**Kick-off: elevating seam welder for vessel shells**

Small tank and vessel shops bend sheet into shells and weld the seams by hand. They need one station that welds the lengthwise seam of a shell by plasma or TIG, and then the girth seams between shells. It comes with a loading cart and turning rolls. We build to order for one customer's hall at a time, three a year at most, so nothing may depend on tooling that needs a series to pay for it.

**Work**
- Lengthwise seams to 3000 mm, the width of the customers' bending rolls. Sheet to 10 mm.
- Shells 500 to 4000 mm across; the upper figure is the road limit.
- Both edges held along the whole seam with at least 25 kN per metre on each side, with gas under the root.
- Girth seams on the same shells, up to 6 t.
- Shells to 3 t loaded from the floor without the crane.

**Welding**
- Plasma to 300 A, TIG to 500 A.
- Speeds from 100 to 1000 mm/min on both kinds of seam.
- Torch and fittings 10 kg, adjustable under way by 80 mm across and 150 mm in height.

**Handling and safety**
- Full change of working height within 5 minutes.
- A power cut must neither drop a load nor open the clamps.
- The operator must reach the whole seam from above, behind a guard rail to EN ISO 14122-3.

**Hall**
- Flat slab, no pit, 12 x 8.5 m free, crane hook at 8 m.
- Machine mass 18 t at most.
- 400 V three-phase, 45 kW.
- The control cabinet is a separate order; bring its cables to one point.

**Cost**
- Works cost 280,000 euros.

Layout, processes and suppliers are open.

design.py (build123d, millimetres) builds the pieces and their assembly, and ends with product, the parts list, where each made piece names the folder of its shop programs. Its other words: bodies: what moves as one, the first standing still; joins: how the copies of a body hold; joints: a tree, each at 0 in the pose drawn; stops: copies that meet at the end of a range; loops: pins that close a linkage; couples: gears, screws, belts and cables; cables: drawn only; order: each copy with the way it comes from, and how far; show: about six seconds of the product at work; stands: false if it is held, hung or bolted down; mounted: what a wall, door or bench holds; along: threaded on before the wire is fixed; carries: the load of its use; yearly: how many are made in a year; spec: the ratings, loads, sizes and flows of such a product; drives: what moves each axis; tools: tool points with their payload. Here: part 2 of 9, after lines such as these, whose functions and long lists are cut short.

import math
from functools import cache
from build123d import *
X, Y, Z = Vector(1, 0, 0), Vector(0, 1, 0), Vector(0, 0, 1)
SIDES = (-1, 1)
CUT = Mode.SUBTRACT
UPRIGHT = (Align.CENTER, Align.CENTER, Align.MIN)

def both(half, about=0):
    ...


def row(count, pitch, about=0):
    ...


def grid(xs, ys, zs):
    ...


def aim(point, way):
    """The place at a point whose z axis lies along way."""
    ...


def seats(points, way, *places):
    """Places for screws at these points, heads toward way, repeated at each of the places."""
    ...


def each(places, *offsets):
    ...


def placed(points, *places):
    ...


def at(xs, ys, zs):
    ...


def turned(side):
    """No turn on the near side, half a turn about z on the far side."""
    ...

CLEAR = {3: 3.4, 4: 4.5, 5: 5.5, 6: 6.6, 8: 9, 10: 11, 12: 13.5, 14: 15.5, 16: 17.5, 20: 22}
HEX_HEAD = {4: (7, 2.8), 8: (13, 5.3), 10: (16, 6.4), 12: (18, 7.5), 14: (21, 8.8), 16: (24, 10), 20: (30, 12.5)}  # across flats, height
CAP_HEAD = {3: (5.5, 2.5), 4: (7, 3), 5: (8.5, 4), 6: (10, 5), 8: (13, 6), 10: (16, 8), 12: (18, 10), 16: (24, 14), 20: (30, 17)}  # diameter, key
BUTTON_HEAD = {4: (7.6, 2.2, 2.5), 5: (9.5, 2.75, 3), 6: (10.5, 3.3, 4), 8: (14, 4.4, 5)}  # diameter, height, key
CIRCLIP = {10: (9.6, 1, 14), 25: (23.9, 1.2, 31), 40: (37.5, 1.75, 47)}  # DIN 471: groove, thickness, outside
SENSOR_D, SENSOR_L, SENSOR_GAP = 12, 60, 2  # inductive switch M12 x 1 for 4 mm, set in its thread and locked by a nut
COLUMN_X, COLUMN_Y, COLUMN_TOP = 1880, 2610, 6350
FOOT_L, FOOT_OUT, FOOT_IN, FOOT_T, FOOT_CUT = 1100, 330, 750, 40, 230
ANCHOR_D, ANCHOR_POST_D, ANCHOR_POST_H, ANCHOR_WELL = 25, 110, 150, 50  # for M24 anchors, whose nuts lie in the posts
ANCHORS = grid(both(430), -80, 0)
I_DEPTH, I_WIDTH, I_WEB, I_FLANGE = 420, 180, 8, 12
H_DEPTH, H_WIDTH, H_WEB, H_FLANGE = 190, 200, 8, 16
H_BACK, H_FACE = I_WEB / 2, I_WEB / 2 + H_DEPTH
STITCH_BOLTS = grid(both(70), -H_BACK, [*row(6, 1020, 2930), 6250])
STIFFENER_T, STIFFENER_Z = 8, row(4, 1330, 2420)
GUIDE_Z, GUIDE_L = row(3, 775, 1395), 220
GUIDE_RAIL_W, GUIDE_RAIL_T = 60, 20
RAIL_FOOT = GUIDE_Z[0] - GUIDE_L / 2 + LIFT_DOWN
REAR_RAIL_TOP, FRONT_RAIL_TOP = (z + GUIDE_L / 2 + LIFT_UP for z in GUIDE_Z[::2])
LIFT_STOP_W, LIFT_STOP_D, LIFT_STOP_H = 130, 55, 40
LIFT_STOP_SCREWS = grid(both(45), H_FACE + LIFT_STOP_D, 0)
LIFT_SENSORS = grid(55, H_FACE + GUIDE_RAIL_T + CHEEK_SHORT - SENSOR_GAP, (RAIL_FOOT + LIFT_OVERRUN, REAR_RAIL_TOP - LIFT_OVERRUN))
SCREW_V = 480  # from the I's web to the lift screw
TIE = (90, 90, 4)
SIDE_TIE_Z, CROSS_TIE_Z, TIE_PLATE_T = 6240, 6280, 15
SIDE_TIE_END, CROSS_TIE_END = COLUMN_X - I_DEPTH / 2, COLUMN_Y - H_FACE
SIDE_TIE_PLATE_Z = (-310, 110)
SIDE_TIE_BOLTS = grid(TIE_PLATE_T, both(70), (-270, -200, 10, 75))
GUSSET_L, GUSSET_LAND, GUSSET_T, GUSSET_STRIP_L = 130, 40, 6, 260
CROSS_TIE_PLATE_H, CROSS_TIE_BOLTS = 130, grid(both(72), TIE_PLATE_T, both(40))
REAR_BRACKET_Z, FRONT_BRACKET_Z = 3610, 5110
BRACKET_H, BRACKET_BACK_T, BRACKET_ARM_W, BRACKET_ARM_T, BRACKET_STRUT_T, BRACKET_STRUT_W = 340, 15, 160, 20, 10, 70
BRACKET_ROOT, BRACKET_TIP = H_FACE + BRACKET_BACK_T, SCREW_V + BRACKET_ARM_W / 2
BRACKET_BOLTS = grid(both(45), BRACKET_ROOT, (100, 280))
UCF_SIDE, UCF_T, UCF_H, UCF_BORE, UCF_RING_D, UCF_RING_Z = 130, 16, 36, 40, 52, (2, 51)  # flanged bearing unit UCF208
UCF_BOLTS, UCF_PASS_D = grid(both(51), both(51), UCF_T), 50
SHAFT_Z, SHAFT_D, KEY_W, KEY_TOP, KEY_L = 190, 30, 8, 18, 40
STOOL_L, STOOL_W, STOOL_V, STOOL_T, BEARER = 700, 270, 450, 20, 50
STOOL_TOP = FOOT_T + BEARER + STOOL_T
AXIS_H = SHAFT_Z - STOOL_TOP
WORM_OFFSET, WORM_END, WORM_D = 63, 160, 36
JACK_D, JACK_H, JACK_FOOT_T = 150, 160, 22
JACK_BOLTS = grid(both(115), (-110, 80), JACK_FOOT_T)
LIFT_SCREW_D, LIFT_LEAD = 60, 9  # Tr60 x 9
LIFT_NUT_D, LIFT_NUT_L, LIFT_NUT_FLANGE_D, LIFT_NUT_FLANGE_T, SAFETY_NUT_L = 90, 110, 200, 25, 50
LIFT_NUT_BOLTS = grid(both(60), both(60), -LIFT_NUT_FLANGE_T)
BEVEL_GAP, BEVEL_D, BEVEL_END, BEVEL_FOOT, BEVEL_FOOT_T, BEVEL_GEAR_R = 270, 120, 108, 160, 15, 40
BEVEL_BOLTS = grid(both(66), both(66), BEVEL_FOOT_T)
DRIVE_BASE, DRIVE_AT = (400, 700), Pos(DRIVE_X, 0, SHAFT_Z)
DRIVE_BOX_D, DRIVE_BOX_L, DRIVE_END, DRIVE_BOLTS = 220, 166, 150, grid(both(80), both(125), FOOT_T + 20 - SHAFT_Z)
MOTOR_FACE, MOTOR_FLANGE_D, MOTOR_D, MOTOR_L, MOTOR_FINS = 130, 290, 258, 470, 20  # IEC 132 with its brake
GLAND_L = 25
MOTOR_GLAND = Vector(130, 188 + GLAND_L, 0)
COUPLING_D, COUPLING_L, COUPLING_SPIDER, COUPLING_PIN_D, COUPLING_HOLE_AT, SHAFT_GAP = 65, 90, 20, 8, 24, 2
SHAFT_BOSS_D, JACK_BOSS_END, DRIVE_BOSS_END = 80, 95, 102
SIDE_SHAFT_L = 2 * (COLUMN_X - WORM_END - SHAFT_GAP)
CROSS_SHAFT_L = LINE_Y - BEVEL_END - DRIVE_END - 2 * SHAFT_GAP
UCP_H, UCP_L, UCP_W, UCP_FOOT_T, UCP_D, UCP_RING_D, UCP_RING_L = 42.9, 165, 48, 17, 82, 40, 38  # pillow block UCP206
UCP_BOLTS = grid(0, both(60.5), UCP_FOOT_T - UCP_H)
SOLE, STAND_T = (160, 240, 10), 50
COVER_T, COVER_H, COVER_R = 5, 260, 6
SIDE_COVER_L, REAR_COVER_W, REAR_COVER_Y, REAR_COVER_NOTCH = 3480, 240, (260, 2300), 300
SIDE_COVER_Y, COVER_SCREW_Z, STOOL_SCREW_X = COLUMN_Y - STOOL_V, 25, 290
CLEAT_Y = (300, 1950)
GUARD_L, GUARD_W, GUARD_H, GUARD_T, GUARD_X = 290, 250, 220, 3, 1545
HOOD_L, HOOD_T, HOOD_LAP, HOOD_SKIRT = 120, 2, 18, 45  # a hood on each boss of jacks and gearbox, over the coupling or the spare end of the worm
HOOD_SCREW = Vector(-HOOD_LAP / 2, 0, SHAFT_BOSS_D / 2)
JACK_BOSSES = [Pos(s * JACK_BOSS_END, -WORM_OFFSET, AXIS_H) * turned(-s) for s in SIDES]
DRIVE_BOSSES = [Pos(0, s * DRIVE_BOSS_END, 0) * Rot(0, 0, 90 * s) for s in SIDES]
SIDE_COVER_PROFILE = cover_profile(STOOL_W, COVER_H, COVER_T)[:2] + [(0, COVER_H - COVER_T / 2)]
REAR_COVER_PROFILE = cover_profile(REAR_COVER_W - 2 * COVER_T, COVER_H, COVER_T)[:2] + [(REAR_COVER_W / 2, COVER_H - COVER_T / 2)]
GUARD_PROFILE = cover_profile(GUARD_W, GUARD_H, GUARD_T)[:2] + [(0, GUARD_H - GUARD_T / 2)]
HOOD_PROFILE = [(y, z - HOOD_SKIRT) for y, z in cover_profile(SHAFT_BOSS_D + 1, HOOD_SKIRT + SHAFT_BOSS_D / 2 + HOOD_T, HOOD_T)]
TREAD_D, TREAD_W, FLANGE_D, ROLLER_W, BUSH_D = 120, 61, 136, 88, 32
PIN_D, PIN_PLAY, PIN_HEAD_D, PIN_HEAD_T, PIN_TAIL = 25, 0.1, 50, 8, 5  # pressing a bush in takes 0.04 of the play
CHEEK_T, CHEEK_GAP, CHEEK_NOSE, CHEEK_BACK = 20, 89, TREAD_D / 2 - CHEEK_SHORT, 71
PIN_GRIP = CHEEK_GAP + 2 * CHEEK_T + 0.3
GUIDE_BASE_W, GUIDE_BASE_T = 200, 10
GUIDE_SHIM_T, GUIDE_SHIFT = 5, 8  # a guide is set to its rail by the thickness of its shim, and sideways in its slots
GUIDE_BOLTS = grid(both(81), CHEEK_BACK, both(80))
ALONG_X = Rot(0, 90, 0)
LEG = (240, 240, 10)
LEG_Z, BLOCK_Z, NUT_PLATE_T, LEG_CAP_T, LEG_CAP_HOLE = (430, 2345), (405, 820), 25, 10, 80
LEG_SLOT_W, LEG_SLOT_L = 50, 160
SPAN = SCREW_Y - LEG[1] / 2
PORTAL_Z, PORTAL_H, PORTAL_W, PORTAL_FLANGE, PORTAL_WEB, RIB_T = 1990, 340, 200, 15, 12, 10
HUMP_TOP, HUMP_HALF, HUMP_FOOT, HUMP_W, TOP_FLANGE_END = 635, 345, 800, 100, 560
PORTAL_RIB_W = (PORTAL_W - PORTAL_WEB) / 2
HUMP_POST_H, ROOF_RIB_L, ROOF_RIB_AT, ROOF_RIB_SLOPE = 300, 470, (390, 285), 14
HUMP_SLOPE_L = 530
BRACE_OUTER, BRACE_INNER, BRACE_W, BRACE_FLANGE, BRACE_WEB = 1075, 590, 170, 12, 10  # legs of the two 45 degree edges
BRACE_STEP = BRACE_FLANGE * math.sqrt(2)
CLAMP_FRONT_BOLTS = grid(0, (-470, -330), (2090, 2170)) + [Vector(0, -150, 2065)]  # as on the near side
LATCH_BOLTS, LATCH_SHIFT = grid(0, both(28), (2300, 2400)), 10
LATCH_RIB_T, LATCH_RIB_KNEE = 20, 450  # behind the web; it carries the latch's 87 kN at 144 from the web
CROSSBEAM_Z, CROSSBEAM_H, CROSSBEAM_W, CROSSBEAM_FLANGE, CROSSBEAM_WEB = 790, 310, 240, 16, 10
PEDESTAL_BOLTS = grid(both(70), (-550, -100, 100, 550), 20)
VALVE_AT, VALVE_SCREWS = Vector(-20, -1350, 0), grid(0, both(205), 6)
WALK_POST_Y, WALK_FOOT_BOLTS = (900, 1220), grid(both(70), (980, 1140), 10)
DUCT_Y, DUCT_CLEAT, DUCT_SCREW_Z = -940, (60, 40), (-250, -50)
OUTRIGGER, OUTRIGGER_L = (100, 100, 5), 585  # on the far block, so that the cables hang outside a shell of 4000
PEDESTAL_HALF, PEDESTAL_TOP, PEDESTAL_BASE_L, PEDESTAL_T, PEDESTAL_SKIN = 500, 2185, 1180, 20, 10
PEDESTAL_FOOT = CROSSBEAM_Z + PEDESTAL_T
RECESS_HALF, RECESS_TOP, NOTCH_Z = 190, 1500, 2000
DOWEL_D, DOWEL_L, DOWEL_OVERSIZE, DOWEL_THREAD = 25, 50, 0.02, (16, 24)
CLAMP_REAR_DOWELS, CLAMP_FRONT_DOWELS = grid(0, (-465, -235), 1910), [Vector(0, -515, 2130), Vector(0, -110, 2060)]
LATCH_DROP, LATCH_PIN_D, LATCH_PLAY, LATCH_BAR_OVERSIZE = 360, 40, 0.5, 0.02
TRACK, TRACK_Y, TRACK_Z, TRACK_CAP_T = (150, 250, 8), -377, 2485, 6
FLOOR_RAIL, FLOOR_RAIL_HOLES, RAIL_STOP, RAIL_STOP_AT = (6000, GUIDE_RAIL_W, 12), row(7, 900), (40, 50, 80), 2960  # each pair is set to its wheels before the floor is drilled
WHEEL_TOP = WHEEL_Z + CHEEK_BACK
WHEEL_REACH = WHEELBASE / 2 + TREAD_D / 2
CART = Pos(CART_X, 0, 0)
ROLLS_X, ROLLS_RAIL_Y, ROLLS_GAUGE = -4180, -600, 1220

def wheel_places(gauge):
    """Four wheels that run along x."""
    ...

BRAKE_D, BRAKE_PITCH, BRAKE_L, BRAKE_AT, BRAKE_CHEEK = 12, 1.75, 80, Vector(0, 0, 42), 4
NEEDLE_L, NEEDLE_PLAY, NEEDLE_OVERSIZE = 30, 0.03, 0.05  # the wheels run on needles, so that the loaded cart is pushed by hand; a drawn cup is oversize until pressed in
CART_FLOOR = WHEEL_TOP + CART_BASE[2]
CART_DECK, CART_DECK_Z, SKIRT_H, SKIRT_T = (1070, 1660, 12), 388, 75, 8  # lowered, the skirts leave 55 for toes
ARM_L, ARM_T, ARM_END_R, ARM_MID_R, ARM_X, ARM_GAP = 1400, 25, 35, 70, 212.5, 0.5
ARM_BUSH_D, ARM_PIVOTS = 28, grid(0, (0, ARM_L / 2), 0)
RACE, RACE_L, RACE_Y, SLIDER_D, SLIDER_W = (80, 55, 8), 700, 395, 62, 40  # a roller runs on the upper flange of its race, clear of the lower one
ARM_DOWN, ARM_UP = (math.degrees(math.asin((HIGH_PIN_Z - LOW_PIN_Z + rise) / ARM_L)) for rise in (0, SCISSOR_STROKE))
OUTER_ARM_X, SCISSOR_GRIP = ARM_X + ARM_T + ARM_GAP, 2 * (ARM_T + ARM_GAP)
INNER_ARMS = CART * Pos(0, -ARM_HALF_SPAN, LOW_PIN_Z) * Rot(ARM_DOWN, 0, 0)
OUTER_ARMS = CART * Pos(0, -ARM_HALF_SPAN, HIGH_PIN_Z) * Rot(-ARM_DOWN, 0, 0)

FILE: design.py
RAM_PIN_D, RAM_EYE_D, RAM_EYE_W, RAM_LUG_T, RAM_BORE, RAM_ROD, RAM_TUBE = LATCH_PIN_D, 80, 60, 25, 110, 56, 126
RAM_LUGS, RAM_GRIP = both((RAM_EYE_W + RAM_LUG_T + 1) / 2), RAM_EYE_W + 1 + 2 * RAM_LUG_T + 0.3
ROD_PIN, BARREL_PIN, BARREL_BEAM, BARREL_BEAM_Y = Vector(0, 580, 80), Vector(0, 600, 95), (100, 100, 10), 700
BARREL_AT, ROD_AT = (CART * Pos(BARREL_PIN)).position, (INNER_ARMS * Pos(ROD_PIN)).position
CYLINDER = Plane(BARREL_AT, x_dir=X, z_dir=ROD_AT - BARREL_AT).location
CYLINDER_CLOSED = (ROD_AT - BARREL_AT).length
CYLINDER_STROKE = ((INNER_ARMS * Rot(ARM_UP - ARM_DOWN, 0, 0) * Pos(ROD_PIN)).position - BARREL_AT).length - CYLINDER_CLOSED
PISTON_AT, PISTON_L, PACK_GLAND = 90, 70, Vector(0, -285 - GLAND_L, 100)
POWER_PACK, POWER_PACK_SCREWS, HOSE_HOLE = CART * Pos(-345, -330, CART_FLOOR), grid(both(55), both(60), 0), Vector(-345, 150)

# Roller brackets on pairs of channels; a bracket's frame lies on the roller's axis, x, with the channels along z and below it at -y
TYRE_D, TYRE_W, TYRE_BOND, RIM_D, BOSS_D, CHANNEL_GAP, CHANNEL_PITCH = 250, 80, 0.1, 200, 100, 110, 150
BRACKET_BASE, BRACKET_WINDOW, BRACKET_BOLT_X = (220, 300, 10), (CHEEK_GAP, 230), 88
TALL_DROP, LOW_DROP, CHEEK_R = 175, 70, 60
CART_CHANNEL, CART_CHANNEL_L, CART_CHANNEL_X, CART_ROLLER_Y = (160, 60, 10), 2700, both(350), both(750)
CART_CHANNEL_Z = CART_DECK_Z + CART_DECK[2] + CART_CHANNEL[0] / 2


def bracket_bolts(drop):
    return grid(both(BRACKET_BOLT_X), -drop, both(CHANNEL_PITCH / 2))


def bracket_places(xs, ys, channel_top, drop):
    return [Pos(p) * Rot(90, 0, 0) for p in grid(xs, ys, channel_top + BRACKET_BASE[2] + drop)]


def channel_pair(xs, z):
    return [Pos(x, 0, z) * turned(s) * Pos(CHANNEL_GAP / 2, 0, 0) for x in xs for s in SIDES]


CART_BRACKETS = each([CART], *bracket_places(CART_CHANNEL_X, CART_ROLLER_Y, CART_CHANNEL_Z + CART_CHANNEL[0] / 2, TALL_DROP))
SCISSOR_PINS = {name: [arms * Pos(s * x, y, 0) * turned(-s) * Rot(0, 0, turn) for s in SIDES] for name, arms, x, y, turn in (
    ("base", INNER_ARMS, ARM_X, 0, 0), ("middle", INNER_ARMS, (ARM_X + OUTER_ARM_X) / 2, ARM_L / 2, 0), ("deck", OUTER_ARMS, OUTER_ARM_X, 0, 0),
    ("high", INNER_ARMS, ARM_X - (SLIDER_W + ARM_GAP) / 2, ARM_L, 0), ("low", OUTER_ARMS, OUTER_ARM_X + (SLIDER_W + ARM_GAP) / 2, ARM_L, 180))}


def arm_bushes(arms, x):
    return [arms * aim(p + X * s * (x - ARM_T / 2), X * s) for s in SIDES for p in ARM_PIVOTS]


def needle_cups(wheels):
    return each(wheels, *[aim(X * s * (ROLLER_W / 2 - NEEDLE_L - 2), X * s) for s in SIDES])


def pin_seats(places, grip):
    """Heads of pins along x, through a stack 0.3 thinner than the grip."""
    return each(places, Pos(grip / 2 - 0.15, 0, 0) * ALONG_X)


def clip_seats(places, grip):
    return each(places, Pos(-grip / 2 - 0.15, 0, 0) * Rot(0, -90, 0))

# Turning rolls: a stand's frame has x along its rails, so the rollers turn about it
STANDS = [Pos(ROLLS_X, y, 0) * Rot(0, 0, 90) for y in (-2000, 850)]
DRIVEN_STAND, IDLER_STAND = STANDS
BOGIE_L, STAND_CHANNEL, STAND_CHANNEL_L, STAND_ROLLER_Y = 1000, (120, 55, 10), 1600, both(450)
BOGIE_Z = WHEEL_TOP + TRACK[1] / 2
STAND_CHANNEL_Z = WHEEL_TOP + TRACK[1] + STAND_CHANNEL[0] / 2
STAND_TOP = STAND_CHANNEL_Z + STAND_CHANNEL[0] / 2
DRIVEN_FRAMES, IDLER_FRAMES = (-250, 100), row(3, 300)
STAND_WHEELS = each(STANDS, *wheel_places(ROLLS_GAUGE))
BOGIES = each(STANDS, *at(0, both(ROLLS_GAUGE / 2), BOGIE_Z))
STAND_GAP = IDLER_STAND.position.Y - DRIVEN_STAND.position.Y - BOGIE_L
STAND_RANGES = ([ROLLS_RAIL_Y - RAIL_STOP_AT + WHEEL_REACH - DRIVEN_STAND.position.Y, STAND_GAP], [-STAND_GAP, ROLLS_RAIL_Y + RAIL_STOP_AT - WHEEL_REACH - IDLER_STAND.position.Y])
DRIVEN_ROLLS = each([DRIVEN_STAND], *bracket_places(DRIVEN_FRAMES[0], STAND_ROLLER_Y, STAND_TOP, LOW_DROP))
FOLLOWER_ROLLS = each([DRIVEN_STAND], *bracket_places(DRIVEN_FRAMES[1], STAND_ROLLER_Y, STAND_TOP, LOW_DROP))
IDLER_ROLLS = each([IDLER_STAND], *bracket_places(IDLER_FRAMES, STAND_ROLLER_Y, STAND_TOP, LOW_DROP))
CHEEK_FACE, DRIVE_CHEEK_R, ROLL_KEY, ROLL_MIDDLE = CHEEK_GAP / 2 + CHEEK_T, 92, (12, 23.3), 121
ROLL_BEARINGS = each(DRIVEN_ROLLS, aim((CHEEK_FACE, 0, 0), X))
ROLL_MOTORS = [roll * aim((-CHEEK_FACE, 0, 0), -X) * Rot(0, 0, 90 * s) for s, roll in zip(SIDES, DRIVEN_ROLLS)]
SPEED_BOX, SPEED_BOX_Z, SPEED_POST_Y = (110, 330, 180), STAND_TOP, -215
SPEED_BOX_AT = DRIVEN_STAND * Pos(sum(DRIVEN_FRAMES) / 2, ROLLS_GAUGE / 2 - SPEED_POST_Y, SPEED_BOX_Z)
SPEED_BOX_SCREWS, SPEED_SEAT_T, SPEED_GLANDS_Y = grid(0, both(65), 0), 8, (110, 145)

# Power sources, and the box where the cables from the control cabinet end
SOURCE, SOURCE_FOOT_H, SOURCE_TOP_BOX = (670, 780, 1320), 110, (380, 300, 170)
SOURCES = at((-950, 460), 3290, 0)
SOURCE_SOCKETS = grid(both(120), -SOURCE[1] / 2 - 25, 260)
CONNECTOR_BOX, CONNECTOR_AT, SOCKET_L = (200, 400, 300), Vector(-1000, 1600, 0), 30
LIFT_SOCKETS = grid(CONNECTOR_BOX[0] / 2 + SOCKET_L, row(7, 44), (40, 84))
FLOOR_SOCKETS = grid(-CONNECTOR_BOX[0] / 2 - SOCKET_L, row(8, 44), 40) + grid(-CONNECTOR_BOX[0] / 2 - SOCKET_L, row(4, 44), 84)
SERVICE_SOCKETS, SOURCE_PORTS = grid(row(4, 44), CONNECTOR_BOX[1] / 2 + SOCKET_L, (200, 244)), grid(row(6, 50, 170), -SOURCE[1] / 2 - 25, 560)
TOP_SOCKETS = grid(row(4, 44), 100, CONNECTOR_BOX[2] + SOCKET_L)
MAINS_SOCKETS, MAINS_INLET = grid(both(22), 160, CONNECTOR_BOX[2] + SOCKET_L), Vector(0, -CONNECTOR_BOX[1] / 2, 180)
SOURCE_GLAND = Vector(0, -SOURCE[1] / 2 - GLAND_L, 420)
WORK_CLAMP, WORK_CLAMP_TAIL = Pos(-2800, 2200, 0), Vector(-40, 0, 15)  # takes the welding current back from a shell on the rolls
CABLE_BLACK, CABLE_GREY, HOSE_BLUE, HOSE_RED, EARTH_GREEN = "black rubber", "grey rubber", "blue rubber", "red rubber", "green rubber"
HOSE_GAS, WELD_CABLE_D, MULTICORE_D = "white plastic", 21, 19
TORCH_SERVICES = (12, HOSE_BLUE), (12, HOSE_RED), (8, HOSE_GAS), (8, HOSE_GAS), (7, CABLE_BLACK)  # water in and out, plasma gas, shield gas, pilot arc

# Controls at floor level: a stop at the loading end and one toward the rolls, a pendant that is carried to the work, and a pedal for each clamp
STATION, STATION_PLATE, STATION_Z, STATION_SCREWS = (72, 72, 62), (72, 110, 8), 1300, grid(0, both(46), 3)
STATIONS = [Plane((s * (COLUMN_X + I_DEPTH / 2 + STATION_PLATE[2]), -s * COLUMN_Y, STATION_Z), x_dir=Y * s, z_dir=X * s).location for s in SIDES]
STATION_GLAND = Vector(-STATION[0] / 2 - 20, 0, 25)
PENDANT, PENDANT_AT = (100, 420, 70), SOURCES[1] * Pos(260, -130, SOURCE[2])
PEDALS, PEDALS_AT = (300, 240, 130), Pos(1200, 1500, 0)
PENDANT_GLAND, PEDALS_GLAND = Vector(0, -PENDANT[1] / 2 - 40, PENDANT[2] / 2), Vector(-PEDALS[0] / 2 - GLAND_L, 90, 20)


def block(xs, ys, zs, mode=Mode.ADD):
    """A box between two limits along each axis."""
    with Locations((sum(xs) / 2, sum(ys) / 2, sum(zs) / 2)):
        Box(abs(xs[1] - xs[0]), abs(ys[1] - ys[0]), abs(zs[1] - zs[0]), mode=mode)


def rod(d, start, way, length, mode=Mode.ADD):
    with Locations(aim(start, way)):
        Cylinder(d / 2, length, align=UPRIGHT, mode=mode)


def holes(d, points, way, depth=None):
    """Holes that go in along way, to a depth or right through."""
    with Locations(*seats(points, way)):
        if depth:
            Cylinder(d / 2, depth, align=UPRIGHT, mode=CUT)
        else:
            Hole(d / 2)


def sunk_holes(d, points, way):
    """Countersunk for ISO 10642 heads, which lie flush at the points and face along way."""
    with Locations(*seats(points, way)):
        CounterSinkHole(CLEAR[d] / 2, 1.12 * d, counter_sink_angle=90)


def bored_holes(d, points, way):
    """Counterbored for cap screws from the face that looks along way."""
    with Locations(*seats(points, way)):
        CounterBoreHole(CLEAR[d] / 2, (CAP_HEAD[d][0] + 1) / 2, d + 1)


def outline(plane, *corners):
    with BuildSketch(plane) as shape:
        with BuildLine():
            Polyline(*corners, close=True)
        make_face()
    return shape.sketch


def box_section(plane, w, h, wall):
    with BuildSketch(plane) as section:
        RectangleRounded(w, h, 2 * wall)
        RectangleRounded(w - 2 * wall, h - 2 * wall, wall, mode=CUT)
    return section.sketch


def channel_section(plane, w, h, wall):
    return outline(plane, (-w / 2, 0), (w / 2, 0), (w / 2, h), (w / 2 - wall, h), (w / 2 - wall, wall), (wall - w / 2, wall), (wall - w / 2, h), (-w / 2, h))


def folded_section(plane, corners, t, radius):
    """Sheet of thickness t along a middle line, with this inside radius at each fold."""
    with BuildSketch(plane) as section:
        with BuildLine():
            FilletPolyline(*corners, radius=radius + t / 2)
        trace(line_width=t)
    return section.sketch


def lug_outline(plane, half, drop, radius):
    """A lug that stands on a base 2 x half long, drop below its pin, and is rounded about the pin."""
    lean = math.atan2(-drop, half) + math.acos(radius / math.hypot(half, drop))
    u, v = radius * math.cos(lean), radius * math.sin(lean)
    with BuildSketch(plane) as shape:
        with BuildLine():
            Polyline((-u, v), (-half, -drop), (half, -drop), (u, v))
            ThreePointArc((u, v), (0, radius), (-u, v))
        make_face()
    return shape.sketch


def socket(key, top, depth):
    with BuildSketch(Plane.XY.offset(top)) as hexagon:
        RegularPolygon(key / 2, 6, major_radius=False)
    return extrude(hexagon.sketch, amount=-depth, mode=CUT)


def copies(piece, places):
    return [place * piece for place in places]


# Standard parts
@cache
def make_bolt(d, length):
    flats, height = HEX_HEAD[d]
    with BuildPart() as bolt:
        with BuildSketch():
            RegularPolygon(flats / 2, 6, major_radius=False)
        extrude(amount=height)
        rod(d, (0, 0, 0), -Z, length)
    return bolt.part


@cache
def make_cap_screw(d, length):
    with BuildPart() as screw:
        Cylinder(CAP_HEAD[d][0] / 2, d, align=UPRIGHT)
        socket(CAP_HEAD[d][1], d, 0.55 * d)
        rod(d, (0, 0, 0), -Z, length)
    return screw.part


@cache
def make_sunk_screw(d, length):
    with BuildPart() as screw:
        with Locations((0, 0, -0.62 * d)):
            Cone(d / 2, 1.12 * d, 0.62 * d, align=UPRIGHT)
        rod(d, (0, 0, 0), -Z, length)
        socket(d - 2, 0, 0.4 * d)
    return screw.part


@cache
def make_button_screw(d, length):
    head, height, key = BUTTON_HEAD[d]
    with BuildPart() as screw:
        with BuildSketch(Plane.XZ):
            with BuildLine():
                Polyline((0.2 * head, height), (0, height), (0, -length), (d / 2, -length), (d / 2, 0), (head / 2, 0), (head / 2, 0.15 * height))
                RadiusArc((head / 2, 0.15 * height), (0.2 * head, height), -0.6 * head)
            make_face()
        revolve(axis=Axis.Z)
        socket(key, height, 0.6 * height)
    return screw.part


@cache
def make_set_screw(d, length):
    with BuildPart() as screw:
        rod(d, (0, 0, 0), -Z, length)
        socket(d / 2, 0, 0.45 * d)
    return screw.part


@cache
def make_nut(d, height):
    with BuildPart() as nut:
        with BuildSketch():
            RegularPolygon(HEX_HEAD[d][0] / 2, 6, major_radius=False)
            Circle(d / 2, mode=CUT)
        extrude(amount=height)
    return nut.part


@cache
def make_ring(bore, outside, height):
    """A washer, a spacer or one ring of a ball bearing."""
    with BuildPart() as ring:
        Cylinder(outside / 2, height, align=UPRIGHT)
        Hole(bore / 2)
    return ring.part


@cache
def make_circlip(shaft):
    groove, thickness, outside = CIRCLIP[shaft]
    with BuildPart() as clip:
        Cylinder(outside / 2, thickness, align=UPRIGHT)
        Hole(groove / 2)
        block((0, outside), both(0.06 * shaft), (0, thickness), CUT)
    return clip.part


@cache
def make_dowel():
    """It is driven in with its end at z = 0 first, and drawn by the thread in its other end."""
    with BuildPart() as dowel:
        Cylinder((DOWEL_D + DOWEL_OVERSIZE) / 2, DOWEL_L, align=UPRIGHT)
        chamfer(dowel.edges().filter_by(GeomType.CIRCLE), 1)
        holes(DOWEL_THREAD[0], [Z * DOWEL_L], -Z, DOWEL_THREAD[1])
    return dowel.part


@cache
def make_spring_pin(d, length):
    with BuildPart() as pin:
        Cylinder(d / 2, length)
        Hole(0.3 * d)
        block((0, d), both(0.06 * d), both(length), CUT)
    return pin.part


@cache
def make_sensor():
    """Its sensing face lies on z = 0 and looks up."""
    with BuildPart() as sensor:
        rod(SENSOR_D, (0, 0, 0), -Z, SENSOR_L - 10)
        rod(SENSOR_D - 2, (0, 0, 0), -Z, SENSOR_L)
    return sensor.part


# Columns
def make_column_foot():
    with BuildPart() as foot:
        with BuildSketch() as plan:
            with Locations((0, (FOOT_IN - FOOT_OUT) / 2)):
                Rectangle(FOOT_L, FOOT_IN + FOOT_OUT)
            chamfer(plan.vertices(), FOOT_CUT)
        extrude(amount=FOOT_T)
        holes(ANCHOR_D, ANCHORS, Z)
    return foot.part


def make_anchor_post():
    with BuildPart() as post:
        Cylinder(ANCHOR_POST_D / 2, ANCHOR_POST_H, align=UPRIGHT)
        chamfer(post.edges().sort_by(Axis.Z)[-1], 3)
        with Locations((0, 0, ANCHOR_POST_H)):
            CounterBoreHole(ANCHOR_D / 2, ANCHOR_WELL / 2, ANCHOR_WELL)
    return post.part


def make_column_web():
    with BuildPart() as web:
        block(both(I_DEPTH / 2 - I_FLANGE), both(I_WEB / 2), (FOOT_T, COLUMN_TOP))
        holes(CLEAR[16], STITCH_BOLTS, Y)
    return web.part


def make_column_flange():
    with BuildPart() as flange:
        block(both(I_FLANGE / 2), both(I_WIDTH / 2), (FOOT_T, COLUMN_TOP))
    return flange.part


def make_column_tie_flange():
    with BuildPart() as flange:
        add(make_column_flange())
        holes(12, [p + Z * SIDE_TIE_Z for p in SIDE_TIE_BOLTS], X)
    return flange.part


def make_mast_back():
    with BuildPart() as flange:
        block(both(H_WIDTH / 2), (H_BACK, H_BACK + H_FLANGE), (FOOT_T, COLUMN_TOP))
        holes(16, STITCH_BOLTS, Y)
    return flange.part


def make_mast_web():
    with BuildPart() as web:
        block(both(H_WEB / 2), (H_BACK + H_FLANGE, H_FACE - H_FLANGE), (FOOT_T, COLUMN_TOP))
    return web.part


def lift_stop_heights(rail_top):
    return RAIL_FOOT - LIFT_STOP_H / 2, rail_top + LIFT_STOP_H / 2


def mast_face(bracket_z, rail_top):
    with BuildPart() as flange:
        block(both(H_WIDTH / 2), (H_FACE - H_FLANGE, H_FACE), (FOOT_T, COLUMN_TOP))
        holes(16, [p + Z * bracket_z for p in BRACKET_BOLTS], Y)
        holes(12, [p + Z * CROSS_TIE_Z for p in CROSS_TIE_BOLTS], Y)
        holes(12, [p + Z * z for p in LIFT_STOP_SCREWS for z in lift_stop_heights(rail_top)], Y)
    return flange.part


def make_front_mast_face():
    return mast_face(FRONT_BRACKET_Z, FRONT_RAIL_TOP)


def make_rear_mast_face():
    with BuildPart() as flange:
        add(mast_face(REAR_BRACKET_Z, REAR_RAIL_TOP))
        holes(SENSOR_D, LIFT_SENSORS, Y)
    return flange.part


def make_mast_stiffener():
    with BuildPart() as plate:
        block(both((H_WIDTH - H_WEB) / 4), (H_BACK + H_FLANGE, H_FACE - H_FLANGE), both(STIFFENER_T / 2))
    return plate.part


def guide_rail(top):
    with BuildPart() as rail:
        block(both(GUIDE_RAIL_W / 2), (H_FACE, H_FACE + GUIDE_RAIL_T), (RAIL_FOOT, top))
    return rail.part


def make_front_guide_rail():
    return guide_rail(FRONT_RAIL_TOP)


def make_rear_guide_rail():
    return guide_rail(REAR_RAIL_TOP)


def make_lift_stop():
    with BuildPart() as bar:
        block(both(LIFT_STOP_W / 2), (H_FACE, H_FACE + LIFT_STOP_D), both(LIFT_STOP_H / 2))
        holes(CLEAR[12], LIFT_STOP_SCREWS, Y)
    return bar.part


def make_side_tie():
    with BuildPart() as tie:
        extrude(box_section(Plane.YZ, *TIE), amount=SIDE_TIE_END - TIE_PLATE_T, both=True)
    return tie.part


def make_side_tie_plate():
    with BuildPart() as plate:
        block((0, TIE_PLATE_T), both(I_WIDTH / 2), SIDE_TIE_PLATE_Z)
        holes(CLEAR[12], SIDE_TIE_BOLTS, X)
    return plate.part


def make_tie_gusset():
    low, high = SIDE_TIE_PLATE_Z
    with BuildPart() as gusset:
        extrude(outline(Plane.XZ, (0, low), (GUSSET_LAND, low), (GUSSET_L, -TIE[1] / 2), (GUSSET_L, TIE[1] / 2), (GUSSET_LAND, high), (0, high)), amount=GUSSET_T / 2, both=True)
    return gusset.part


def make_gusset_strip():
    with BuildPart() as strip:
        block(both(GUSSET_STRIP_L / 2), both(TIE[0] / 2), (0, GUSSET_T))
    return strip.part


def make_cross_tie():
    with BuildPart() as tie:
        extrude(box_section(Plane.ZX, *TIE), amount=CROSS_TIE_END - TIE_PLATE_T, both=True)
    return tie.part


def make_cross_tie_plate():
    with BuildPart() as plate:
        block(both(H_WIDTH / 2), (0, TIE_PLATE_T), both(CROSS_TIE_PLATE_H / 2))
        holes(CLEAR[12], CROSS_TIE_BOLTS, Y)
    return plate.part


def make_bracket_back():
    with BuildPart() as plate:
        block(both(H_WIDTH / 2), (H_FACE, BRACKET_ROOT), (-BRACKET_BACK_T, BRACKET_H + BRACKET_BACK_T))
        holes(CLEAR[16], BRACKET_BOLTS, Y)
    return plate.part


def make_bracket_arm():
    with BuildPart() as arm:
        block(both(BRACKET_ARM_W / 2), (BRACKET_ROOT, BRACKET_TIP), (0, BRACKET_ARM_T))
        holes(UCF_PASS_D, [(0, SCREW_V, 0)], Z)
        holes(14, [p + Y * SCREW_V for p in UCF_BOLTS], Z)
    return arm.part


def make_bracket_strut():
    with BuildPart() as strut:
        corners = (BRACKET_ROOT, BRACKET_H), (BRACKET_ROOT, BRACKET_H - BRACKET_STRUT_W), (BRACKET_TIP - BRACKET_STRUT_W, BRACKET_ARM_T), (BRACKET_TIP, BRACKET_ARM_T)
        extrude(outline(Plane.YZ, *corners), amount=BRACKET_STRUT_T / 2, both=True)
    return strut.part


@cache
def make_flange_bearing():
    with BuildPart() as housing:
        with BuildSketch():
            RectangleRounded(UCF_SIDE, UCF_SIDE, 14)
        extrude(amount=UCF_T)
        with Locations((0, 0, UCF_T)):
            Cone(50, 46, UCF_H - UCF_T, align=UPRIGHT)
        Hole(UCF_RING_D / 2 + 0.05)
        rod(UCF_RING_D + 8.1, (0, 0, 14.9), Z, 12.2, CUT)  # raceway
        holes(16, UCF_BOLTS, Z)
    return housing.part


@cache
def make_flange_bearing_ring():
    with BuildPart() as ring:
        rod(UCF_RING_D, (0, 0, UCF_RING_Z[0]), Z, UCF_RING_Z[1] - UCF_RING_Z[0])
        rod(UCF_RING_D + 8, (0, 0, 15), Z, 12)  # ball cage
        Hole(UCF_BORE / 2)
    return ring.part


# Lift drive
def make_stool_bearer():
    with BuildPart() as bar:
        block(both(STOOL_L / 2), both(BEARER / 2), (0, BEARER))
        holes(10, grid(both(STOOL_SCREW_X), 0, COVER_SCREW_Z), Y)
    return bar.part


def make_stool_plate():
    with BuildPart() as plate:
        block(both(STOOL_L / 2), both(STOOL_W / 2, STOOL_V - SCREW_V), (-STOOL_T, 0))
        holes(16, JACK_BOLTS, Z)
        holes(10, [p + Vector(x, -WORM_OFFSET) for p in BEVEL_BOLTS for x in both(BEVEL_GAP)], Z)
    return plate.part


def shaft_key(end):
    """The key at the end of a gearbox shaft that lies along x; it stands on top."""
    inward = -math.copysign(1, end)
    block((end + 2 * inward, end + (2 + KEY_L) * inward), both(KEY_W / 2), (0, KEY_TOP))


def make_jack_housing():
    worm = Vector(0, -WORM_OFFSET, AXIS_H)
    with BuildPart() as housing:
        block(both(135), (-130, 100), (0, JACK_FOOT_T))
        Cylinder(JACK_D / 2, JACK_H - 20, align=UPRIGHT)
        Cylinder(50, JACK_H, align=UPRIGHT)
        rod(SHAFT_BOSS_D, worm - X * JACK_BOSS_END, X, 2 * JACK_BOSS_END)
        holes(6, placed([HOOD_SCREW], *JACK_BOSSES), -Z, 14)
        rod(LIFT_SCREW_D + 0.1, (0, 0, 30), Z, JACK_H, CUT)  # thrust bearings and seal
        rod(2 * WORM_OFFSET - WORM_D + 4, (0, 0, AXIS_H - 25.1), Z, 50.2, CUT)  # room for the wheel
        rod(WORM_D + 4, worm - X * 50.1, X, 100.2, CUT)
        holes(SHAFT_D + 0.1, [worm], X)
        holes(CLEAR[16], JACK_BOLTS, -Z, JACK_FOOT_T)
    return housing.part


def make_jack_worm():
    with BuildPart() as worm:
        rod(SHAFT_D, (-WORM_END, 0, 0), X, 2 * WORM_END)
        rod(WORM_D, (-50, 0, 0), X, 100)
        shaft_key(-WORM_END)
        shaft_key(WORM_END)
    return worm.part


def lift_screw(bracket_z):
    shoulder = bracket_z - STOOL_TOP - 30
    with BuildPart() as screw:
        rod(LIFT_SCREW_D, (0, 0, 31), Z, shoulder - 31)
        rod(2 * WORM_OFFSET - WORM_D - 1, (0, 0, AXIS_H - 25), Z, 50)  # worm wheel
        rod(UCF_BORE, (0, 0, shoulder), Z, 30 + BRACKET_ARM_T + UCF_RING_Z[1] + 4)
        chamfer(screw.edges().sort_by(Axis.Z)[-1], 1)
    return screw.part


def make_rear_lift_screw():
    return lift_screw(REAR_BRACKET_Z)


def make_front_lift_screw():
    return lift_screw(FRONT_BRACKET_Z)


def make_lift_nut():
    """The bronze nut with the safety nut that follows under it; the flange bears on z = 0."""
    with BuildPart() as nut:
        rod(LIFT_NUT_D, (0, 0, 0), Z, LIFT_NUT_L)
        chamfer(nut.edges().sort_by(Axis.Z)[-1], 2)
        rod(LIFT_NUT_FLANGE_D, (0, 0, 0), -Z, LIFT_NUT_FLANGE_T)
        rod(LIFT_NUT_D - 10, (0, 0, 0), -Z, LIFT_NUT_FLANGE_T + 5)
        rod(LIFT_NUT_D, (0, 0, -LIFT_NUT_FLANGE_T - 5), -Z, SAFETY_NUT_L)
        Hole(LIFT_SCREW_D / 2 + 0.1)
        holes(CLEAR[12], LIFT_NUT_BOLTS, Z)
    return nut.part


def bevel_gear(way):
    """The pitch cone of a mitre gear whose apex is the origin."""
    with Locations(aim(way * 22, way)):
        Cone(21.5, BEVEL_GEAR_R - 0.5, BEVEL_GEAR_R - 22, align=UPRIGHT)


def make_bevel_housing():
    middle = Vector(0, 0, AXIS_H)
    with BuildPart() as housing:
        block(both(BEVEL_FOOT / 2), both(BEVEL_FOOT / 2), (0, BEVEL_FOOT_T))
        Cylinder(BEVEL_D / 2, AXIS_H + BEVEL_D / 2, align=UPRIGHT)
        for way in (X, Y):
            rod(90, middle, way, BEVEL_D / 2 + 2)
        block(both(BEVEL_GEAR_R + 0.1), both(BEVEL_GEAR_R + 0.1), both(BEVEL_GEAR_R + 2, AXIS_H), CUT)
        for way in (X, Y):
            rod(SHAFT_D + 0.1, middle, way, BEVEL_D, CUT)
            rod(SHAFT_D + 10.2, middle + way * 45.9, way, 10.2, CUT)  # bearing
        holes(CLEAR[10], BEVEL_BOLTS, -Z, BEVEL_FOOT_T)
    return housing.part


def make_bevel_shaft():
    with BuildPart() as shaft:
        bevel_gear(X)
        rod(SHAFT_D, (BEVEL_GEAR_R, 0, 0), X, BEVEL_END - BEVEL_GEAR_R)
        rod(SHAFT_D + 10, (46, 0, 0), X, 10)
        shaft_key(BEVEL_END)
    return shaft.part


def make_drive_base():
    with BuildPart() as base:
        Box(*DRIVE_BASE, FOOT_T, align=UPRIGHT)
        holes(16, DRIVE_BOLTS, Z)
        holes(ANCHOR_D, grid(both(DRIVE_BASE[0] / 2 - 40), both(DRIVE_BASE[1] / 2 - 100), 0), Z)
    return base.part


def make_drive_gearbox():
    foot = FOOT_T - SHAFT_Z
    with BuildPart() as housing:
        rod(DRIVE_BOX_D, (0, -DRIVE_BOX_L / 2, 0), Y, DRIVE_BOX_L)
        fillet(housing.edges().filter_by(GeomType.CIRCLE), 20)
        rod(SHAFT_BOSS_D, (0, -DRIVE_BOSS_END, 0), Y, 2 * DRIVE_BOSS_END)
        holes(6, placed([HOOD_SCREW], *DRIVE_BOSSES), -Z, 14)
        block(both(105), both(150), (foot, foot + 20))
        block(both(60), both(70), (foot, 0))
        rod(150, (0, 0, 0), X, MOTOR_FACE)
        rod(MOTOR_FLANGE_D, (MOTOR_FACE, 0, 0), -X, 14)
        block(both(BEVEL_GEAR_R + 0.1), both(BEVEL_GEAR_R + 0.1), both(BEVEL_GEAR_R + 2), CUT)
        holes(SHAFT_D + 0.1, [(0, 0, 0)], Y)
        rod(SHAFT_D + 10.2, (0, -80.1, 0), Y, 20.2, CUT)  # bearing
        rod(38.2, (0, 0, 0), X, MOTOR_FACE, CUT)
        holes(CLEAR[16], DRIVE_BOLTS, -Z, 20)
    return housing.part


def make_drive_output_shaft():
    with BuildPart() as shaft:
        rod(SHAFT_D, (-DRIVE_END, 0, 0), X, 2 * DRIVE_END)
        rod(SHAFT_D + 10, (-80, 0, 0), X, 20)
        bevel_gear(X)
        shaft_key(-DRIVE_END)
        shaft_key(DRIVE_END)
    return shaft.part


def make_lift_motor():
    with BuildPart() as motor:
        rod(MOTOR_FLANGE_D, (0, 0, 0), X, 14)
        rod(MOTOR_D - 36, (0, 0, 0), X, MOTOR_L - 10)
        with BuildSketch(Plane.YZ.offset(40)):
            with PolarLocations(MOTOR_D / 2 - 11, MOTOR_FINS):
                Rectangle(22, 5)
        extrude(amount=240)
        rod(MOTOR_D, (290, 0, 0), X, MOTOR_L - 290)  # cowl over brake and fan
        fillet(motor.edges().filter_by(GeomType.CIRCLE).sort_by(Axis.X)[-1], 25)
        block((70, 190), (MOTOR_D / 2 - 30, 188), both(60))  # terminal box
        rod(32, MOTOR_GLAND, -Y, GLAND_L)
        rod(38.1, (0, 0, 0), X, 330, CUT)
        rod(131, (69.9, 0, 0), X, 180.2, CUT)
    return motor.part


def make_lift_motor_rotor():
    with BuildPart() as rotor:
        bevel_gear(X)
        rod(38, (BEVEL_GEAR_R, 0, 0), X, MOTOR_FACE + 325 - BEVEL_GEAR_R)
        rod(130, (MOTOR_FACE + 70, 0, 0), X, 180)
    return rotor.part


def line_shaft(length):
    with BuildPart() as shaft:
        rod(SHAFT_D - 0.03, (-length / 2, 0, 0), X, length)
        holes(COUPLING_PIN_D, grid(both((length + SHAFT_GAP) / 2 - COUPLING_HOLE_AT), 0, 0), Y)
    return shaft.part


def make_side_shaft():
    return line_shaft(SIDE_SHAFT_L)


def make_cross_shaft():
    return line_shaft(CROSS_SHAFT_L)


@cache
def make_shaft_coupling():
    """Keyed to a gearbox at +z, where a set screw bears on the key; pinned to the line shaft at -z."""
    with BuildPart() as sleeve:
        Cylinder(COUPLING_D / 2, COUPLING_L)
        Hole(SHAFT_D / 2)
        chamfer(sleeve.edges().filter_by(GeomType.CIRCLE), 1)
        with BuildSketch():
            Circle(COUPLING_D / 2)
            Circle(COUPLING_D / 2 - 1, mode=CUT)
        extrude(amount=COUPLING_SPIDER / 2, both=True, mode=CUT)  # jaws and spider
        block((0, KEY_TOP + 0.3), both(KEY_W / 2), both(COUPLING_L), CUT)
        holes(COUPLING_PIN_D, [(0, 0, -COUPLING_HOLE_AT)], Y)
        holes(6, [(0, 0, COUPLING_HOLE_AT)], X, COUPLING_D)
    return sleeve.part


def make_bearing_sole():
    with BuildPart() as sole:
        Box(*SOLE, align=UPRIGHT)
        holes(CLEAR[12], grid(both(SOLE[0] / 2 - 22), 0, 0), Z)
    return sole.part


def make_bearing_stand():
    with BuildPart() as stand:
        block(both(STAND_T / 2), both(90), (SOLE[2] - SHAFT_Z, -UCP_H))
        holes(12, UCP_BOLTS, -Z, UCP_FOOT_T + 26)
    return stand.part


def make_pillow_block():
    with BuildPart() as housing:
        block(both(UCP_W / 2), both(UCP_L / 2), (-UCP_H, UCP_FOOT_T - UCP_H))
        extrude(lug_outline(Plane.YZ, 44, UCP_H - 1, UCP_D / 2), amount=15, both=True)
        holes(UCP_RING_D + 0.1, [(0, 0, 0)], X)
        rod(UCP_RING_D + 8.1, (-5.1, 0, 0), X, 10.2, CUT)  # raceway
        holes(14, UCP_BOLTS, -Z, UCP_FOOT_T)
    return housing.part


def make_pillow_block_ring():
    with BuildPart() as ring:
        rod(UCP_RING_D, (-16, 0, 0), X, UCP_RING_L)
        rod(UCP_RING_D + 8, (-5, 0, 0), X, 10)  # ball cage
        holes(SHAFT_D - 0.03, [(0, 0, 0)], X)
    return ring.part


def make_side_cover_half():
    with BuildPart() as cover:
        extrude(folded_section(Plane.YZ, SIDE_COVER_PROFILE, COVER_T, COVER_R), amount=SIDE_COVER_L / 2, both=True)
        holes(CLEAR[10], grid(both(COLUMN_X - STOOL_SCREW_X), 0, COVER_SCREW_Z), Y)
    return cover.part


def rear_cover(side):
    near, far = REAR_COVER_Y
    with BuildPart() as cover:
        extrude(folded_section(Plane.XZ.offset(-side * near), REAR_COVER_PROFILE, COVER_T, COVER_R), amount=far - near, dir=Y * side)
        holes(CLEAR[10], grid(0, [side * y for y in CLEAT_Y], COVER_SCREW_Z), X)
    return cover.part


def make_near_rear_cover():
    return rear_cover(-1)


def make_far_rear_cover():
    return rear_cover(1)


def make_rear_cover_side():
    far = REAR_COVER_Y[1]
    with BuildPart() as plate:
        block(both(COVER_T / 2), REAR_COVER_Y, (0, COVER_H - COVER_T))
        block(both(COVER_T), (far - REAR_COVER_NOTCH, far), (0, COVER_H - 50), CUT)  # for the stool and the coupling
        holes(CLEAR[10], grid(0, CLEAT_Y, COVER_SCREW_Z), X)
    return plate.part


def make_cover_cleat():
    half = REAR_COVER_W / 2 - COVER_T
    with BuildPart() as cleat:
        block(both(half), both(BEARER / 2), (0, BEARER))
        for s in SIDES:
            holes(10, [(s * half, 0, COVER_SCREW_Z)], X * -s, 20)
    return cleat.part


def make_foot_guard_half():
    with BuildPart() as guard:
        extrude(folded_section(Plane.YZ, GUARD_PROFILE, GUARD_T, GUARD_T), amount=GUARD_L / 2, both=True)
    return guard.part


def make_coupling_hood():
    with BuildPart() as hood:
        extrude(folded_section(Plane.YZ.offset(-HOOD_LAP), HOOD_PROFILE, HOOD_T, HOOD_T), amount=HOOD_L, dir=X)
        holes(CLEAR[6], [HOOD_SCREW], Z)
    return hood.part


# Rollers
@cache
def make_flanged_roller():
    with BuildPart() as roller:
        Cylinder(FLANGE_D / 2, ROLLER_W)
        Cylinder(FLANGE_D, TREAD_W, mode=CUT)
        Cylinder(TREAD_D / 2, TREAD_W)
        Hole(BUSH_D / 2)
        ends = roller.edges().filter_by(GeomType.CIRCLE).group_by(Axis.Z)
        chamfer(ends[0] + ends[-1], 1)
    return roller.part


@cache
def make_roller_bush():
    with BuildPart() as bush:
        Cylinder(BUSH_D / 2 + 0.025, ROLLER_W)
        Hole(PIN_D / 2)
        chamfer(bush.edges().filter_by(GeomType.CIRCLE), 0.5)
    return bush.part

def headed_pin(d, grip, play=PIN_PLAY):
    """Its head stands on z = 0; a circlip groove begins one grip below."""
    groove, thickness, _ = CIRCLIP[d]
    with BuildPart() as pin:
        rod(d + PIN_HEAD_D - PIN_D, (0, 0, 0), Z, PIN_HEAD_T)
        rod(d - play, (0, 0, 0), -Z, grip + PIN_TAIL)
        ends = pin.edges().filter_by(GeomType.CIRCLE).sort_by(Axis.Z)
        chamfer([ends[0], ends[-1]], 1)
        with BuildSketch(Plane.XY.offset(-grip)) as ring:
            Circle(d)
            Circle(groove / 2, mode=CUT)
        extrude(ring.sketch, amount=-thickness - 0.1, mode=CUT)
    return pin.part


@cache
def make_roller_pin():
    return headed_pin(PIN_D, PIN_GRIP)


@cache
def make_roller_cheek():
    with BuildPart() as cheek:
        block(both(CHEEK_T / 2), (-CHEEK_NOSE, CHEEK_BACK), both(GUIDE_L / 2))
        holes(PIN_D, [(0, 0, 0)], X)
    return cheek.part


def make_brake_cheek():
    with BuildPart() as cheek:
        add(make_roller_cheek())
        holes(BRAKE_D, [BRAKE_AT], X)
    return cheek.part


@cache
def make_wheel_brake():
    """Its tip lies on z = 0."""
    with BuildPart() as screw:
        rod(BRAKE_D, (0, 0, 0), Z, BRAKE_L)
        rod(26, (0, 0, BRAKE_L), Z, 20)
        with BuildSketch(Plane.XY.offset(BRAKE_L + 20)):
            Circle(31.5)
            with PolarLocations(36, 7):
                Circle(10, mode=CUT)
        extrude(amount=20)
    return screw.part


def guide_plate(face, t):
    with BuildPart() as plate:
        with BuildSketch(Plane.XZ.offset(-face)):
            Rectangle(GUIDE_BASE_W, GUIDE_L + 16)
            with Locations(*[(p.X, p.Z) for p in GUIDE_BOLTS]):
                SlotCenterToCenter(GUIDE_SHIFT, CLEAR[10], mode=CUT)
        extrude(amount=-t)
    return plate.part


def make_guide_base():
    return guide_plate(CHEEK_BACK, GUIDE_BASE_T)


def make_guide_shim():
    return guide_plate(CHEEK_BACK + GUIDE_BASE_T, GUIDE_SHIM_T)


# Portal and rear crossbeam
def leg_tube(ends, guides):
    """Guides are screwed to its -y face; a slot beside each in the -x face reaches the screw for greasing."""
    with BuildPart() as tube:
        extrude(box_section(Plane.XY, *LEG), amount=(ends[1] - ends[0] - NUT_PLATE_T - LEG_CAP_T) / 2, both=True)
        holes(10, [(p.X, -LEG[1] / 2, p.Z + z) for p in GUIDE_BOLTS for z in guides], Y, LEG[2])
        with BuildSketch(Plane.YZ.offset(-LEG[0] / 2)):
            with Locations(*[(0, z) for z in guides]):
                SlotOverall(LEG_SLOT_L, LEG_SLOT_W, rotation=90)
        extrude(amount=LEG[2], mode=CUT)
    return tube.part


def make_portal_leg():
    return leg_tube(LEG_Z, [z - GUIDE_Z[1] for z in GUIDE_Z])


def make_crossbeam_block():
    return leg_tube(BLOCK_Z, [0])


@cache
def make_nut_plate():
    with BuildPart() as plate:
        with BuildSketch():
            RectangleRounded(LEG[0], LEG[1], 2 * LEG[2])
            Circle(LIFT_NUT_D / 2 + 0.5, mode=CUT)
        extrude(amount=NUT_PLATE_T)
        holes(12, LIFT_NUT_BOLTS, Z)
    return plate.part


@cache
def make_leg_cap():
    with BuildPart() as cap:
        with BuildSketch():
            RectangleRounded(LEG[0], LEG[1], 2 * LEG[2])
            Circle(LEG_CAP_HOLE / 2, mode=CUT)
        extrude(amount=-LEG_CAP_T)
    return cap.part


def make_portal_web():
    top = PORTAL_H - PORTAL_FLANGE
    half = [(SPAN, PORTAL_FLANGE), (SPAN, top), (HUMP_FOOT, top), (HUMP_FOOT, PORTAL_H), (HUMP_HALF, HUMP_TOP)]
    with BuildPart() as web:
        extrude(outline(Plane.YZ, *half, *[(-y, z) for y, z in half[::-1]]), amount=PORTAL_WEB / 2, both=True)
        holes(CLEAR[20], [(0, s * p.Y, p.Z - PORTAL_Z) for p in CLAMP_FRONT_BOLTS for s in SIDES], X)
        holes(DOWEL_D, [(0, s * p.Y, p.Z - PORTAL_Z) for p in CLAMP_FRONT_DOWELS for s in SIDES], X)
        with BuildSketch(Plane.YZ):
            with Locations(*[(p.Y, p.Z - PORTAL_Z) for p in LATCH_BOLTS]):
                SlotCenterToCenter(LATCH_SHIFT, CLEAR[16], rotation=90)
        extrude(amount=PORTAL_WEB, both=True, mode=CUT)
    return web.part


def make_latch_rib():
    web, edge = -PORTAL_WEB / 2, -PORTAL_W / 2
    corners = (web, PORTAL_FLANGE), (web, HUMP_TOP), (web - LATCH_RIB_T, HUMP_TOP), (edge, LATCH_RIB_KNEE), (edge, PORTAL_FLANGE)
    with BuildPart() as rib:
        extrude(outline(Plane.XZ, *corners), amount=LATCH_RIB_T / 2, both=True)
    return rib.part


def make_portal_bottom_flange():
    with BuildPart() as flange:
        Box(PORTAL_W, 2 * SPAN, PORTAL_FLANGE, align=UPRIGHT)
    return flange.part


def make_portal_top_flange():
    with BuildPart() as flange:
        block(both(PORTAL_W / 2), (-SPAN, -TOP_FLANGE_END), (-PORTAL_FLANGE, 0))
        block(both(PORTAL_WEB / 2 + 0.25), (-HUMP_FOOT - 0.5, 0), (-PORTAL_FLANGE, 0), CUT)  # for the hump
    return flange.part


def make_portal_rib():
    with BuildPart() as rib:
        Box(PORTAL_RIB_W, RIB_T, PORTAL_H - 2 * PORTAL_FLANGE)
    return rib.part


def make_hump_cap():
    with BuildPart() as cap:
        block((0, HUMP_W), both(HUMP_HALF), (0, PORTAL_FLANGE))
    return cap.part


def make_hump_slope():
    with BuildPart() as strip:
        block(both(HUMP_W / 2), (-HUMP_SLOPE_L, 0), (0, RIB_T))
    return strip.part


def make_hump_post():
    with BuildPart() as post:
        block((0, HUMP_W - PORTAL_WEB), both(RIB_T / 2), (-HUMP_POST_H, 0))
    return post.part


def make_roof_rib():
    with BuildPart() as rib:
        block((0, PORTAL_RIB_W), both(ROOF_RIB_L / 2), both(RIB_T / 2))
    return rib.part


def brace_strip(outer, inner, width):
    """What lies between two 45 degree lines across the corner of leg and beam."""
    with BuildPart() as strip:
        extrude(outline(Plane.YZ, (0, -outer), (outer, 0), (inner, 0), (0, -inner)), amount=width / 2, both=True)
    return strip.part


def make_brace_web():
    return brace_strip(BRACE_OUTER - BRACE_STEP, BRACE_INNER + BRACE_STEP, BRACE_WEB)


def brace_flange(leg):
    """A flat with both ends cut at 45 degrees; its long face lies on z = 0."""
    half = leg / math.sqrt(2)
    with BuildPart() as flange:
        extrude(outline(Plane.YZ, (-half, 0), (half, 0), (half - BRACE_FLANGE, BRACE_FLANGE), (BRACE_FLANGE - half, BRACE_FLANGE)), amount=BRACE_W / 2, both=True)
    return flange.part


def make_long_brace_flange():
    return brace_flange(BRACE_OUTER)


def make_short_brace_flange():
    return brace_flange(BRACE_INNER + BRACE_STEP)


def across_corner(leg):
    return Pos(0, leg / 2, -leg / 2) * Rot(45, 0, 0)


def make_crossbeam_web():
    with BuildPart() as web:
        Box(CROSSBEAM_WEB, 2 * SPAN, CROSSBEAM_H - 2 * CROSSBEAM_FLANGE)
    return web.part


def make_crossbeam_bottom_flange():
    with BuildPart() as flange:
        block(both(CROSSBEAM_W / 2), both(SPAN), (-CROSSBEAM_FLANGE, 0))
    return flange.part


def make_crossbeam_top_flange():
    with BuildPart() as flange:
        add(make_crossbeam_bottom_flange())
        holes(16, PEDESTAL_BOLTS, Z)
        holes(12, WALK_FOOT_BOLTS, Z)
        holes(8, [p + VALVE_AT for p in VALVE_SCREWS], Z)
    return flange.part


def make_crossbeam_rib():
    with BuildPart() as rib:
        Box((CROSSBEAM_W - CROSSBEAM_WEB) / 2, RIB_T, CROSSBEAM_H - 2 * CROSSBEAM_FLANGE)
    return rib.part


def make_duct_cleat():
    with BuildPart() as cleat:
        block((0, DUCT_CLEAT[0]), both(DUCT_CLEAT[1] / 2), (-CROSSBEAM_H, 0))
        holes(8, grid(DUCT_CLEAT[0], 0, DUCT_SCREW_Z), -X, 18)
    return cleat.part


def make_cable_outrigger():
    with BuildPart() as tube:
        extrude(box_section(Plane.YZ, *OUTRIGGER), amount=OUTRIGGER_L)
    return tube.part


# Pedestal
def make_pedestal_base():
    with BuildPart() as base:
        Box(CROSSBEAM_W, PEDESTAL_BASE_L, PEDESTAL_T, align=UPRIGHT)
        holes(CLEAR[16], PEDESTAL_BOLTS, Z)
    return base.part


def pedestal_wall(xs):
    block(xs, both(PEDESTAL_HALF), (PEDESTAL_FOOT, PEDESTAL_TOP))
    block(xs, both(RECESS_HALF), (NOTCH_Z, PEDESTAL_TOP), CUT)  # the torch passes here
